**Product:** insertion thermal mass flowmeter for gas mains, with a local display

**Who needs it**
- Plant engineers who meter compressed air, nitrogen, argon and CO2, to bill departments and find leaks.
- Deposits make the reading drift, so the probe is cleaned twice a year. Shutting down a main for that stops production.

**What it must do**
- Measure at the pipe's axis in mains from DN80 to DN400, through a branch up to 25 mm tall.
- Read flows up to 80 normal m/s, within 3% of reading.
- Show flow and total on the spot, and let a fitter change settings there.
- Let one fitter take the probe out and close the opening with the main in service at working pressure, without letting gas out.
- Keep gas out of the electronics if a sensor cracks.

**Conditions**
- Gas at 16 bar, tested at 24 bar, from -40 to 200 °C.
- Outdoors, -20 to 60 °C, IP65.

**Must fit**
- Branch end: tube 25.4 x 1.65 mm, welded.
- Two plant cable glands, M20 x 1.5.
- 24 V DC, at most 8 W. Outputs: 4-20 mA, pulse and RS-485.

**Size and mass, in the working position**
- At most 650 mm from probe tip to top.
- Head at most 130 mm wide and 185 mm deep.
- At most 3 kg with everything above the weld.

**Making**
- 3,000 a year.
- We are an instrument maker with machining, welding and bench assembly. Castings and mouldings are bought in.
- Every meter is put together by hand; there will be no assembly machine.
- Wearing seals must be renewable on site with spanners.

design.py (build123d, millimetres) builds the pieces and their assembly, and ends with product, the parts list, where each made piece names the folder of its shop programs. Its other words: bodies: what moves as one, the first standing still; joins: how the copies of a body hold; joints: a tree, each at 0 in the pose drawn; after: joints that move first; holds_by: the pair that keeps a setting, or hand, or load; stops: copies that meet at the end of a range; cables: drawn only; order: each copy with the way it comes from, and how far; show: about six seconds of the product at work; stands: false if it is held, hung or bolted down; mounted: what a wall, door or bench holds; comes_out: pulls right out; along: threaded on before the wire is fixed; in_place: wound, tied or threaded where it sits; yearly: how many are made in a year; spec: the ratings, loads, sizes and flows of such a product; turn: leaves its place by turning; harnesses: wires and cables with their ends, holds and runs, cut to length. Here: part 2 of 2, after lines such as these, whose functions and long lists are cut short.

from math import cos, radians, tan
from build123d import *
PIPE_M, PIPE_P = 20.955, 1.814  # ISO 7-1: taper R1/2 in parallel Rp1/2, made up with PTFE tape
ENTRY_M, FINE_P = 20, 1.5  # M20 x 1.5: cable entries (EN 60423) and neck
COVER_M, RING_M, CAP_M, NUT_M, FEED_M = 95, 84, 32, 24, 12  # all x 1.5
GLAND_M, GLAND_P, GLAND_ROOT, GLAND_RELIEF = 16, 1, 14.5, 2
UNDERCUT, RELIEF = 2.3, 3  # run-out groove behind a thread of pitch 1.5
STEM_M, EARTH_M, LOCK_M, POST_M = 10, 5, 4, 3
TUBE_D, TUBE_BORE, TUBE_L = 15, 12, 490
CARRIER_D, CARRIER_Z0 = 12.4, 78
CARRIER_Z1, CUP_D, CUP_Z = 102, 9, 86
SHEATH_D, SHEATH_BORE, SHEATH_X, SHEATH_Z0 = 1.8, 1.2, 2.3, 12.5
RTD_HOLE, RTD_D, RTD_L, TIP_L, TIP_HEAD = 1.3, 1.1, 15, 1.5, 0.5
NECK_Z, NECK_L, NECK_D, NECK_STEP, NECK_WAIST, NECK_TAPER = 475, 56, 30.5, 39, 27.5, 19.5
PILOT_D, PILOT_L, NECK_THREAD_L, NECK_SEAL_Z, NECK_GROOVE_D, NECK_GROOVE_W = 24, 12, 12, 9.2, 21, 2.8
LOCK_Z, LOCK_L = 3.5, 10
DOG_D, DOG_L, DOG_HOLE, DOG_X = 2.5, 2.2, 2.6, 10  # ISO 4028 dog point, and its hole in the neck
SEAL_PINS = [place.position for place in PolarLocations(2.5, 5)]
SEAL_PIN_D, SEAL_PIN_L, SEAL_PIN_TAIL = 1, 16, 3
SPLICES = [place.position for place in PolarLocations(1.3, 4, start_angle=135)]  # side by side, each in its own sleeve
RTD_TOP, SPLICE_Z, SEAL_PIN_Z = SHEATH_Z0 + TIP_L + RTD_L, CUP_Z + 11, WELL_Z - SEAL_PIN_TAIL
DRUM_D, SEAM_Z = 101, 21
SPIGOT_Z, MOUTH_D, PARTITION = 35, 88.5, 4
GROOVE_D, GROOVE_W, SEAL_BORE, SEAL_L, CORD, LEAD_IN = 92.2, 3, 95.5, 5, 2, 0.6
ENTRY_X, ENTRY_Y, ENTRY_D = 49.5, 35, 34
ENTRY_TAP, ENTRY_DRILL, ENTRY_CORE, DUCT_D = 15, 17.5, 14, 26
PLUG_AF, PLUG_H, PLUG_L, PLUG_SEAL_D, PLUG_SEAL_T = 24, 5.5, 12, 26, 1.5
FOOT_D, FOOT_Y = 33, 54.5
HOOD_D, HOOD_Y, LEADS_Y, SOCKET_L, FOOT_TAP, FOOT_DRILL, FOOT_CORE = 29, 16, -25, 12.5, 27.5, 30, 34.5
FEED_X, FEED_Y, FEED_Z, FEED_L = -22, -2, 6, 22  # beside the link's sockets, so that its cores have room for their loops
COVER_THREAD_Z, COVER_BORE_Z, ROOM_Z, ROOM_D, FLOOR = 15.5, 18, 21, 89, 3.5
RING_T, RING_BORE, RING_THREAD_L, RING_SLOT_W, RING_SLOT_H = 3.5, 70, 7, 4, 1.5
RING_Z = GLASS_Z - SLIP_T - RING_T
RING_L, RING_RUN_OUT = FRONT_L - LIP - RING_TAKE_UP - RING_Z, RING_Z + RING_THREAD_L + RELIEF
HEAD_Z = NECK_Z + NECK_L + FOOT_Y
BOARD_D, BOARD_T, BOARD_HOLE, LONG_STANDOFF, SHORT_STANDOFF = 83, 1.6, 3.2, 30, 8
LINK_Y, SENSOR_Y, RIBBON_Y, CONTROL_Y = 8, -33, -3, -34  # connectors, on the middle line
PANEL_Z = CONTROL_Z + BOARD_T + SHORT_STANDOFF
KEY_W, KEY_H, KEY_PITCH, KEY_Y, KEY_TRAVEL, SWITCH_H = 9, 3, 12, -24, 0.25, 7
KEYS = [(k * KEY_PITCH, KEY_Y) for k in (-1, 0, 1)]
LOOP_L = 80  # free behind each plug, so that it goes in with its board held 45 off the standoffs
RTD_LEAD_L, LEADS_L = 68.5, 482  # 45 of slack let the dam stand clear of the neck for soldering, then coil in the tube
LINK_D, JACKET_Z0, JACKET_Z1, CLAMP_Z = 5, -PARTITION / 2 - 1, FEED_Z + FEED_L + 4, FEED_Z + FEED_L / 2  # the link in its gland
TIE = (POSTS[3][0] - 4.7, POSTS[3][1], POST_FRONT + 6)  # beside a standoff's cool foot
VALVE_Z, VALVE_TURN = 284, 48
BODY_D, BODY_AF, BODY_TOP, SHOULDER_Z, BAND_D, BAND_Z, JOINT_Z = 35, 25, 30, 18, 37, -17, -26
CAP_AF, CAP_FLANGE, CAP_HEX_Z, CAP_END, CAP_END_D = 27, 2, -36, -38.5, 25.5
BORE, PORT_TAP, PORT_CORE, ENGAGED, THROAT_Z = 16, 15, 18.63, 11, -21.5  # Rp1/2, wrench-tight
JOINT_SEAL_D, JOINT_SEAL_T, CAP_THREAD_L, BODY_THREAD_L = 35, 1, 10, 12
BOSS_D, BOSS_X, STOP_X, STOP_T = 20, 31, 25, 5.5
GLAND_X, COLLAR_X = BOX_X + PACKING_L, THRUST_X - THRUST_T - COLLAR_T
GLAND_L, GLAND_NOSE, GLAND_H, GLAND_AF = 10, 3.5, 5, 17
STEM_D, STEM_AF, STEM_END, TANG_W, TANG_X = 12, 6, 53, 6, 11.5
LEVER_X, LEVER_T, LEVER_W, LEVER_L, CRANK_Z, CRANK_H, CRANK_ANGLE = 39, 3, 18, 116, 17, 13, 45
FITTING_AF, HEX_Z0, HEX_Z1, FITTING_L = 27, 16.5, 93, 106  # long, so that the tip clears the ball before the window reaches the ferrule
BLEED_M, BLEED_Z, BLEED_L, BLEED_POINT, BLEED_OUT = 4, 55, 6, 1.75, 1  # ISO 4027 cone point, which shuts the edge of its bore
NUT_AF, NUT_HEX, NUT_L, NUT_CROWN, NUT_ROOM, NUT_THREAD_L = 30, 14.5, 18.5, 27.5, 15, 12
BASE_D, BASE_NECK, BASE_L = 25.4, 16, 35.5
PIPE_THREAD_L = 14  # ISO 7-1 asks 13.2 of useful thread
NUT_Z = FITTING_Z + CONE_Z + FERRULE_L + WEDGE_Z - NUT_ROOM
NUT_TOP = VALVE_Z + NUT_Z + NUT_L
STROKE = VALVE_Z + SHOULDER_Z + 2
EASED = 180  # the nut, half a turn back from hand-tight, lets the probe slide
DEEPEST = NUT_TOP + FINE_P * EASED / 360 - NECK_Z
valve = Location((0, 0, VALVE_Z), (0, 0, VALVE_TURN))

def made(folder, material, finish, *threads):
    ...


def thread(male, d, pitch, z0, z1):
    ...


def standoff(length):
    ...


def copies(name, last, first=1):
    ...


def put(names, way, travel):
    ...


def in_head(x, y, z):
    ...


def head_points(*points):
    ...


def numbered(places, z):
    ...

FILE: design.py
def on_pins(z, out):
    """One wire soldered to each of the dam's pins."""
    return {"on": "Solder pin-1", "by": "solder", "at": [0, 0, z], "out": out, "pins": numbered(SEAL_PINS, z)}


def pin_to_pin(a, b, size, wires):
    return [[net, f"{a}.{k}", f"{b}.{k}", f"{size} {colour}", amps] for k, (net, colour, amps) in enumerate(wires, 1)]


ABOVE, BELOW, AHEAD, BEHIND, LEFT, RIGHT = [0, 0, 1], [0, 0, -1], [0, -1, 0], [0, 1, 0], [-1, 0, 0], [1, 0, 0]
STEM_WAY, CHAMBER_WAY = list(valve.x_axis.direction), list(-valve.x_axis.direction)
BLEED_WAY = [STEM_WAY[1], -STEM_WAY[0], 0]  # square to the stem
SS316, SS316L, SS304 = "stainless steel 316", "stainless steel 316L", "stainless steel 304"
STEEL, POLISHED, ORANGE, WHITE = "stainless steel", "polished stainless steel", "#ee5f2b paint", "white plastic"
SWITCH = "tactile switch 6 x 6 x 7, surface mount, 1.6 N"
# Net, colour and amps, from pin 1 on
HEATER_A, SENSE_A, RTD_A, SUPPLY_A, LOGIC_A = 0.26, 0.001, 0.006, 0.25, 0.04
SENSOR_WIRES = [("HEATER", "red", HEATER_A), ("RETURN", "yellow", SENSE_A), ("GND", "black", HEATER_A),
                ("RTD", "white", RTD_A), ("GND", "blue", RTD_A)]
LINK_WIRES = [("+24V", "brown", SUPPLY_A), ("GND", "white", SUPPLY_A), ("DUTY", "green", 0.004), ("PULSE", "yellow", 0.03),
              ("A", "grey", 0.06), ("B", "pink", 0.06)]
CONTROL_WIRES = [("+5V", "red", LOGIC_A), ("GND", "grey", LOGIC_A),
                 *[(net, "grey", 0.004) for net in "FLOW TEMP LEAD PWM COUNT TX RX DE".split()], ("GND", "grey", LOGIC_A)]
EARTH_SET = ["Earth washer-1", "Earth lock washer-1", "Earth screw-1"]
WINDOW_SET = ["Front cover-1", "Window gasket-1", "Window-1", "Slip washer-1", "Window ring-1"]

product = {
    "name": "Insertion thermal gas mass flowmeter",
    "yearly": 3000,
    "pieces": {
        # the taper threads of base and fitting are listed at their gauge diameter
        "Pipe base": made("pipe_base", SS316L, STEEL, thread(True, PIPE_M, PIPE_P, 0, -PIPE_THREAD_L)),
        # body and cap are CF8M, the casting grade of 316
        "Valve body": made("valve_body", SS316, STEEL, thread(False, PIPE_M, PIPE_P, BODY_TOP, BODY_TOP - PORT_TAP),
                           thread(False, CAP_M, FINE_P, JOINT_Z + JOINT_SEAL_T, JOINT_Z + BODY_THREAD_L),
                           {"male": False, "d": GLAND_M, "pitch": GLAND_P, "from": [BOSS_X, 0, 0], "to": [GLAND_X, 0, 0]}),
        "Valve cap": made("valve_cap", SS316, STEEL, thread(False, PIPE_M, PIPE_P, CAP_END, CAP_END + PORT_TAP),
                          thread(True, CAP_M, FINE_P, JOINT_Z + RELIEF, JOINT_Z + CAP_THREAD_L)),
        # the wetted seals are PTFE with 25% of glass, as gas of 200 C asks
        "Body gasket": made("body_gasket", "PTFE", WHITE),
        "Ball": made("ball", SS316, POLISHED),
        "Ball seat": made("seat", "PTFE", WHITE),
        "Stem": made("stem", SS316, STEEL, thread(True, STEM_M, FINE_P, STEM_END, LEVER_X + LEVER_T)),
        "Thrust washer": made("thrust_washer", "PTFE", WHITE),
        "Packing": made("packing", "PTFE", WHITE),
        "Gland nut": made("gland", SS304, STEEL, thread(True, GLAND_M, GLAND_P, GLAND_NOSE, GLAND_L - GLAND_RELIEF)),
        "Lever": made("lever", SS304, STEEL),
        "Grip": made("grip", "silicone", "#2c3f94 plastic"),  # the lever reaches 120 C where it begins
        "Fitting": made("fitting", SS316, STEEL, thread(True, PIPE_M, PIPE_P, 0, PIPE_THREAD_L),
                        thread(True, NUT_M, FINE_P, FITTING_L, HEX_Z1 + RELIEF)),
        "Ferrule": made("ferrule", "PTFE", WHITE),
        "Follower": made("follower", SS316, STEEL),
        "Fitting nut": made("fitting_nut", SS316, STEEL, thread(False, NUT_M, FINE_P, 0, NUT_THREAD_L)),
        "Probe tube": made("probe_tube", SS316L, POLISHED),
        "Carrier": made("carrier", SS316L, STEEL),
        "Guard end": made("guard_end", SS316L, STEEL),
        "Sheath": made("sheath", SS316L, STEEL),
        "Sheath tip": made("sheath_tip", SS316L, STEEL),
        "Splice potting": made("splice_potting", "cement", "white ceramic"),  # alumina cement, as round the elements
        "Potting dam": made("dam", "PTFE", WHITE),
        "Potting": made("potting", "cast epoxy", "black plastic"),
        "Neck": made("neck", SS304, POLISHED, thread(True, ENTRY_M, FINE_P, NECK_L + PILOT_L + RELIEF, NECK_L + PILOT_L + NECK_THREAD_L)),
        # gravity die cast, as its top block is too thick for pressure die casting
        "Housing": made("housing", "aluminium A356", ORANGE,
                        *[thread(True, COVER_M, FINE_P, side * SPIGOT_Z, side * (SEAM_Z + GROOVE_W)) for side in (-1, 1)],
                        *[{"male": False, "d": ENTRY_M, "pitch": FINE_P, "from": [side * ENTRY_X, ENTRY_Y, 0],
                           "to": [side * (ENTRY_X - ENTRY_TAP), ENTRY_Y, 0]} for side in (-1, 1)],
                        {"male": False, "d": ENTRY_M, "pitch": FINE_P, "from": [0, PILOT_L - FOOT_Y, 0],
                         "to": [0, PILOT_L + NECK_THREAD_L - FOOT_Y, 0]}),
        "Front cover": made("front_cover", "aluminium A380", ORANGE, thread(False, COVER_M, FINE_P, SEAL_L, COVER_THREAD_Z),
                            thread(False, RING_M, FINE_P, RING_Z - 2, RING_RUN_OUT)),
        "Rear cover": made("rear_cover", "aluminium A380", ORANGE, thread(False, COVER_M, FINE_P, SEAL_L, COVER_THREAD_Z)),
        "Window": {"bought": "toughened glass disc 78 x 8, edges ground", "material": "glass", "finish": "clear"},
        "Window gasket": made("window_gasket", "silicone", "black rubber"),
        "Slip washer": made("slip_washer", "PET", "black plastic"),
        "Window ring": made("window_ring", "aluminium 6061-T6", "black anodised aluminium",
                            thread(True, RING_M, FINE_P, 0, RING_THREAD_L)),
        "Entry plug": made("entry_plug", SS304, STEEL, thread(True, ENTRY_M, FINE_P, -RELIEF, -PLUG_L)),
        "Faceplate": made("faceplate", "aluminium 5052-H32", "black paint"),
        "Key": made("key", "ABS", "black plastic"),
        "Terminal board": made("terminal_board", "FR4", "green"),
        "Power board": made("power_board", "FR4", "green"),
        "Control board": made("control_board", "FR4", "green"),
        "Flow RTD": {"bought": "wire-wound ceramic RTD element Pt20, 1.1 x 15, 1.5 W, with two PTFE leads", "material": "ceramic", "grams": 0.1},
        "Reference RTD": {"bought": "ceramic RTD element Pt1000, 1.1 x 15, with two PTFE leads", "material": "ceramic", "grams": 0.1},
        "Display": {"bought": "graphic LCD module 128 x 64, SPI, green LED backlight, 51 x 41, 8 solder pins, 5 V 0.15 W",
                    "material": "glass", "finish": "#4fae85 plastic", "grams": 16},
        "Switch": {"bought": SWITCH, "material": "pa6", "finish": "black plastic", "grams": 0.25},
        "Switch button": {"bought": SWITCH, "material": "pom", "finish": "grey plastic", "grams": 0.06},
        "Solder pin": {"bought": "knurled press-in solder pin 1 x 16, gold-plated brass", "material": "brass", "finish": "gold", "grams": 0.1},
        "Long standoff": standoff(LONG_STANDOFF),
        "Short standoff": standoff(SHORT_STANDOFF),
        "Feedthrough": {"bought": "GLAND M12"},
        "Cover seal": {"bought": "ORING 92x2", "material": "silicone"},  # with PFPE grease, as are the covers' threads
        "Entry seal": {"bought": "flat sealing ring 20 x 26 x 1.5, PTFE, for M20", "material": "PTFE", "finish": WHITE},
        "Neck seal": {"bought": "ORING 21x2", "material": "rubber FKM"},
        "Warning band": {"bought": "yellow silicone band 16 x 1 for 27.5, printed HOT - WEAR GLOVES", "material": "silicone",
                         "finish": "#f2c200 plastic"},
        "Lock washer": {"bought": "spring lock washer M10, DIN 7980, square section, 10.2 x 16 x 2.5", "material": SS304, "finish": STEEL},
        "Stem nut": {"bought": "ISO4032 M10", "material": SS304, "finish": STEEL},
        "Lock screw": {"bought": "set screw with dog point, ISO 4028, M4 x 10", "material": SS304, "finish": STEEL,
                       "threads": [thread(True, LOCK_M, 0.7, 0, DOG_L - LOCK_L)]},
        "Bleed screw": {"bought": "set screw with cone point, ISO 4027, M4 x 6", "material": SS316, "finish": STEEL,
                        "threads": [thread(True, BLEED_M, 0.7, 0, BLEED_POINT - BLEED_L)]},
        "Earth screw": {"bought": "ISO7380 M5x10", "material": SS304, "finish": STEEL},
        "Earth washer": {"bought": "ISO7089 M5", "material": SS304, "finish": STEEL},
        "Earth lock washer": {"bought": "spring lock washer M5, DIN 7980, square section, 5.1 x 8.8 x 1.6", "material": SS304, "finish": STEEL},
        "Board screw": {"bought": "ISO7380 M3x6", "material": SS304, "finish": STEEL},
        "Panel screw": {"bought": "ISO7380 M3x6", "material": SS304, "finish": "blackened steel"},
    },
    "bodies": {
        "valve": ["Valve body-1"],
        "lever": ["Ball-1", "Stem-1", "Lever-1", "Grip-1", "Lock washer-1", "Stem nut-1"],
        "fitting": ["Fitting-1", "Bleed screw-1", "Ferrule-1", "Follower-1"],
        "nut": ["Fitting nut-1"],
        "probe": ["Probe tube-1", "Carrier-1", "Guard end-1", *copies("Sheath", 2), *copies("Sheath tip", 2), "Flow RTD-1",
                  "Reference RTD-1", "Splice potting-1", "Potting dam-1", *copies("Solder pin", 5), "Potting-1", "Neck-1",
                  "Neck seal-1", "Warning band-1", "Housing-1", "Lock screw-1", *copies("Entry plug", 2), *copies("Entry seal", 2),
                  *copies("Cover seal", 2), "Feedthrough-1", *EARTH_SET, "Terminal board-1", *copies("Board screw", 4),
                  *copies("Long standoff", 8), "Power board-1", "Control board-1", *copies("Short standoff", 4), "Display-1",
                  *copies("Switch", 3), "Faceplate-1", *copies("Panel screw", 4)],
        "front cover": WINDOW_SET,
        "rear cover": ["Rear cover-1"],
        **{f"key {k}": [f"Key-{k}", f"Switch button-{k}"] for k in (1, 2, 3)},
    },
    "joins": [
        ["Grip-1", "Lever-1", "overmould"], ["Potting dam-1", "Neck-1", "press"],
        # laser welds without filler, inside the tube's diameter: the carrier all round the window's top and across the legs,
        # the guard's end on its face. The neck is TIG welded, with a glass sleeve over the leads
        *[[part, "Probe tube-1", "weld"] for part in ("Carrier-1", "Guard end-1", "Neck-1")],
        # nickel braze in a vacuum furnace, tips upward in a comb, each piece standing on its shoulder
        *[[f"Sheath-{k}", other, "braze"] for k in (1, 2) for other in ("Carrier-1", f"Sheath tip-{k}")],
        # heat-conducting alumina cement, good for 600 C, fills the gap round each element
        ["Flow RTD-1", "Sheath-1", "glue"], ["Reference RTD-1", "Sheath-2", "glue"],
        ["Splice potting-1", "Carrier-1", "glue"], ["Potting-1", "Neck-1", "glue"],
        ["Warning band-1", "Neck-1", "glue"],  # silicone adhesive
        *[[pin, other, how] for pin in copies("Solder pin", 5) for other, how in (("Potting dam-1", "press"), ("Potting-1", "glue"))],
        *[[part, "Control board-1", "solder"] for part in ("Display-1", *copies("Switch", 3))],
    ],
    "joints": [
        # 0 is hand-tight; the further turn to 20 N m, which closes ferrule and collet, is left out of the range
        {"name": "clamp", "type": "screw", "on": "fitting", "moves": "nut", "at": [0, 0, VALVE_Z + NUT_Z], "axis": ABOVE,
         "pitch": FINE_P, "range": [0, 2340], "comes_out": True},
        {"name": "depth", "type": "turn-slide", "on": "fitting", "moves": "probe", "at": [0, 0, VALVE_Z + NUT_Z], "axis": ABOVE,
         "range": {"slide": [DEEPEST, NUT_TOP + 5], "turn": [-180, 180]}, "after": {"clamp": EASED}, "comes_out": True,
         "holds_by": ["Ferrule-1", "Probe tube-1"]},
        {"name": "shut", "type": "hinge", "on": "valve", "moves": "lever", "at": [0, 0, VALVE_Z], "axis": CHAMBER_WAY,
         "range": [0, 90], "after": {"clamp": EASED, "depth.slide": STROKE}, "holds_by": ["Ball seat-1", "Ball-1"]},
        # the fitting comes off the shut valve
        {"name": "remove", "type": "screw", "on": "valve", "moves": "fitting", "at": [0, 0, VALVE_Z + BODY_TOP], "axis": ABOVE,
         "pitch": PIPE_P, "range": [0, 3600], "after": {"clamp": EASED, "depth.slide": STROKE, "shut": 90}, "comes_out": True},
        *[{"name": name, "type": "screw", "on": "probe", "moves": name, "at": [0, 0, HEAD_Z], "axis": way, "pitch": FINE_P,
           "range": [0, 2160], "comes_out": True} for name, way in (("front cover", AHEAD), ("rear cover", BEHIND))],
        *[{"name": f"key {k}", "type": "slide", "on": "probe", "moves": f"key {k}", "at": [x, -PANEL_Z, HEAD_Z + y],
           "axis": BEHIND, "range": [0, KEY_TRAVEL]} for k, (x, y) in enumerate(KEYS, 1)],
    ],
    "stops": [{"joint": "shut", "at": at, "between": ["Lever-1", "Valve body-1"]} for at in (0, 90)]
    + [{"joint": "depth.slide", "at": DEEPEST, "between": ["Neck-1", "Fitting nut-1"]}],
    # The meter is sold with its entries plugged. The fitter's cables come through M20 glands and the duct, with ferrules to
    # J1 (24 V), J2 (4-20 mA) and J3 (pulse, RS-485) of the terminal board, and a ring terminal to the earth screw
    "harnesses": [
        # A sheath has room only for its element's own two leads. Before the elements go in, these are welded to stranded wires
        # in a glass sleeve, each splice under PTFE shrink. A third wire from the heated one measures the drop in its return
        {"name": "Probe leads", "after": "Neck-1",
         "ends": {"flow": {"on": "Flow RTD-1", "by": "lead", "at": [-SHEATH_X, 0, RTD_TOP], "out": ABOVE, "pitch": RTD_D / 2},
                  "ref": {"on": "Reference RTD-1", "by": "lead", "at": [SHEATH_X, 0, RTD_TOP], "out": ABOVE, "pitch": RTD_D / 2},
                  "splice": {"on": "Splice potting-1", "by": "splice", "at": [0, 0, SPLICE_Z], "along": ABOVE,
                             "pins": numbered(SPLICES, SPLICE_Z)},
                  "neck": on_pins(SEAL_PIN_Z, BELOW)},  # each joint under a shrink sleeve
         "runs": [*[{"via": [rtd, RTD_LEAD_L, [x, 0, CARRIER_Z0], [x, 0, CUP_Z], "splice"], "dressed": True}
                    for rtd, x in (("flow", -SHEATH_X), ("ref", SHEATH_X))],
                  {"via": ["splice", LEADS_L, "neck"], "cover": "white sleeve"}],
         "wires": [["HEATER", "flow.1", "splice.1", "AWG36 PTFE red", HEATER_A],
                   ["GND", "flow.2", "splice.2", "AWG36 PTFE black", HEATER_A],
                   ["RTD", "ref.1", "splice.3", "AWG36 PTFE white", RTD_A],
                   ["GND", "ref.2", "splice.4", "AWG36 PTFE blue", RTD_A],
                   ["HEATER", "splice.1", "neck.1", "AWG26 PTFE red", HEATER_A],
                   ["GND>RETURN", "splice.2", "neck.2", "AWG26 PTFE yellow", SENSE_A],
                   ["GND", "splice.2", "neck.3", "AWG26 PTFE black", HEATER_A],
                   ["RTD", "splice.3", "neck.4", "AWG26 PTFE white", RTD_A],
                   ["GND", "splice.4", "neck.5", "AWG26 PTFE blue", RTD_A]]},
        # Soldered on before the neck is potted. Its plug is drawn out through the hood's hatch and hangs free while the probe is
        # screwed home; a silicone-glass sleeve guards it at the hatch, and a heat-stabilised tie keeps it from the cover
        {"name": "Probe pigtail", "after": "Housing-1",
         "ends": {"neck": {**on_pins(SEAL_PIN_Z + SEAL_PIN_L, ABOVE), "after": "Solder pin-1"},
                  "power": {"board": "Power board-1", "ref": "J2"}},
         "holds": {"sleeve end": {"at": in_head(0, LEADS_Y, 4), "along": AHEAD},
                   "tie": {"tie": "Long standoff-4", "at": in_head(*TIE), "along": AHEAD, "after": "Long standoff-4"}},
         "runs": [["neck", 12, "sleeve end"],
                  {"via": ["sleeve end", 52, *head_points((2, LEADS_Y, 17), (12, -23, 18), (21, -20, 12)), "tie",
                           LOOP_L, *head_points((20, -17, 34), (4, -12, 30), (-4, -20, 23), (0, SENSOR_Y, 28)), "power"],
                   "cover": "sleeve"}],
         "wires": pin_to_pin("neck", "power", "AWG26 PTFE", SENSOR_WIRES)},
        # One cable: the gland seals and grips its jacket, and its pairs stay twisted under the sleeves. The rear contacts are
        # crimped beforehand, pass the gland one behind the other, and then click into their housing
        {"name": "Link", "after": "Feedthrough-1",
         "ends": {"terminal": {"board": "Terminal board-1", "ref": "J4", "fitted_in_place": True},
                  "rear": {"by": "strip", "body": "probe", "at": in_head(FEED_X, FEED_Y, JACKET_Z0), "along": BEHIND},
                  "front": {"by": "strip", "body": "probe", "at": in_head(FEED_X, FEED_Y, JACKET_Z1), "along": AHEAD},
                  "power": {"board": "Power board-1", "ref": "J1"}},
         "holds": {"gland": {"by": "Feedthrough-1", "at": in_head(FEED_X, FEED_Y, CLAMP_Z), "along": AHEAD}},
         "runs": [["rear", CLAMP_Z - JACKET_Z0, "gland", JACKET_Z1 - CLAMP_Z, "front"],
                  {"via": ["rear", LOOP_L, *head_points((-17, 1, -10), (0, 3.5, -7), (14, 3, -7), (19, -5, -7), (13, -12, -7),
                                                        (3, -11, -6), (0, -6, -4.5)), "terminal"],
                   "cover": "grey sleeve", "dressed": True},
                  {"via": ["front", LOOP_L, *head_points((-19, 4, 39), (-15, 12, 28), (-9, 13, 13), (0, LINK_Y, 22)), "power"],
                   "cover": "grey sleeve"}],
         "cables": [{"kind": "3x2x0.14 twisted pair cable, 105 C", "d": LINK_D, "from": "rear", "to": "front",
                     "cores": [[net, str(k), str(k), colour, amps] for k, (net, colour, amps) in enumerate(LINK_WIRES, 1)]}],
         "wires": [*pin_to_pin("terminal", "rear", "0.14 mm2", LINK_WIRES), *pin_to_pin("front", "power", "0.14 mm2", LINK_WIRES)]},
        # Pin 1 is on the left on both boards, so it lies untwisted; its slack folds upward, away from the cover
        {"name": "Ribbon", "after": "Long standoff-8",
         "ends": {"power": {"board": "Power board-1", "ref": "J3"}, "control": {"board": "Control board-1", "ref": "J1"}},
         "runs": [{"via": ["power", LOOP_L, *head_points((0, 4, 60), (0, 10, 66), (0, 2, 71), (0, -26, 63)), "control"],
                   "cover": "bonded"}],
         "wires": pin_to_pin("power", "control", "AWG26", CONTROL_WIRES)},
    ],
    "order": [
        {"put": ["Valve body-1"]}, put("Ball seat-1", BELOW, 50),
        # the stem comes up the open chamber tilted, flats first into its hole, is swung level and pushed home
        {"group": "stem", "steps": [{"put": ["Stem-1"]}, put("Thrust washer-1", STEM_WAY, 40)]},
        {"put": ["@stem"], "path": [[24 * v for v in CHAMBER_WAY], [0, 0, -50]]},
        # ball and stem are turned to shut while the ball's slot slides onto the tang
        *[put(name, BELOW, 50) for name in ("Ball-1", "Ball seat-2", "Body gasket-1", "Valve cap-1")],
        *[put(name, STEM_WAY, 50) for name in ("Packing-1", "Gland nut-1")],
        {"group": "handle", "steps": [{"put": ["Lever-1"]}, put("Grip-1", ABOVE, 90)]},
        *[put(name, STEM_WAY, 40) for name in ("@handle", "Lock washer-1", "Stem nut-1")],
        put("Pipe base-1", BELOW, 20),
        put("Fitting-1", ABOVE, 30), put("Bleed screw-1", BLEED_WAY, 15),
        *[put(name, ABOVE, 30) for name in ("Ferrule-1", "Follower-1", "Fitting nut-1")],
        {"group": "meter", "steps": [
            {"group": "sensor", "steps": [
                {"put": ["Carrier-1"]}, put(copies("Sheath", 2), BELOW, 20), put(copies("Sheath tip", 2), BELOW, 10),
                put(["Flow RTD-1", "Reference RTD-1"], ABOVE, 100)]},
            {"put": ["Probe tube-1"]}, put("@sensor", BELOW, 110), put("Guard end-1", BELOW, 10),
            {"put": ["Splice potting-1"], "in_place": "poured"},  # dosed through a cannula down the upright tube, beside the leads
            put("Neck-1", ABOVE, 20),
            {"group": "header", "steps": [{"put": ["Potting dam-1"]}, put(copies("Solder pin", 5), ABOVE, 10)]},
            put("@header", ABOVE, 25),
            {"put": ["Potting-1"], "in_place": "poured"},
            put("Neck seal-1", ABOVE, 30), put("Housing-1", ABOVE, 30),
            put("Lock screw-1", RIGHT, 15), put("Feedthrough-1", AHEAD, 50),
            *[put(names, BEHIND, 50) for names in (*EARTH_SET, "Terminal board-1", copies("Board screw", 4))],
            {"group": "display", "steps": [
                {"put": ["Control board-1"]}, put("Display-1", AHEAD, 10),
                *[put([f"Switch-{k}", f"Switch button-{k}"], AHEAD, 10) for k in (1, 2, 3)]]},
            {"group": "window", "steps": [{"put": WINDOW_SET[:1]}, *[put(name, BEHIND, 100) for name in WINDOW_SET[1:]]]},
            *[put(names, AHEAD, 90) for names in (
                copies("Long standoff", 4), "Power board-1", copies("Long standoff", 8, 5), "@display",
                copies("Short standoff", 4), copies("Key", 3), "Faceplate-1", copies("Panel screw", 4), "Cover seal-1", "@window")],
            put("Cover seal-2", BEHIND, 20), put("Rear cover-1", BEHIND, 20),
            put("Warning band-1", BELOW, 520),
            *[put(f"{name}-{k}", way, 20) for k, way in ((1, LEFT), (2, RIGHT)) for name in ("Entry seal", "Entry plug")]]},
        put("@meter", ABOVE, 430),
    ],
    "show": [
        {"light": True, "seconds": 0.8},
        {"move": {"clamp": EASED}, "seconds": 0.5},
        {"move": {"depth.slide": STROKE}, "seconds": 1.3},
        {"move": {"shut": 90}, "seconds": 0.9},
        {"move": {"shut": 0}, "seconds": 0.9},
        {"move": {"depth.slide": 0}, "seconds": 1.3},
        {"move": {"clamp": 0}, "seconds": 0.5},
    ],
    "stands": False,
    "mounted": ["Pipe base-1"],
    "spec": {
        "size": [113, 165, 640], "grams": 2640, "volts": 24, "watts": 6, "ip": 65, "use": "outdoor", "celsius": [-20, 60],
        "hot": {"Flow RTD-1": 220, "Reference RTD-1": 200},
        "bar": 16, "range_c": [-40, 200], "meets": ["air", "N2", "Ar", "CO2"],
        "mates": [["Pipe base-1", "weld end 25.4", [0, 0, VALVE_Z + CAP_END + ENGAGED - BASE_L], BELOW],
                  ["Housing-1", "M20x1.5"],
                  ["Valve body-1", "Rp1/2"], ["Valve cap-1", "Rp1/2"]],
        "wetted": ["Pipe base-1", "Valve body-1", "Valve cap-1", "Body gasket-1", "Ball-1", *copies("Ball seat", 2), "Stem-1",
                   "Thrust washer-1", "Packing-1", "Fitting-1", "Bleed screw-1", "Ferrule-1", "Probe tube-1", "Carrier-1", "Guard end-1",
                   *copies("Sheath", 2), *copies("Sheath tip", 2)],
        "flows": [{"of": "air", "bar": 16, "in": [0, 0, VALVE_Z + CAP_END], "out": [0, 0, VALVE_Z + SHOULDER_Z], "bore": TUBE_D,
                   "open": {"depth.slide": STROKE, "shut": 0}, "shut": {"depth.slide": STROKE, "shut": 90}}],
        "loads": [{"in": "Valve body-1", "bar": 24}, {"on": "Probe tube-1", "newtons": 425, "way": ABOVE},
                  {"joint": "shut", "newton_metres": 8}],
    },
}
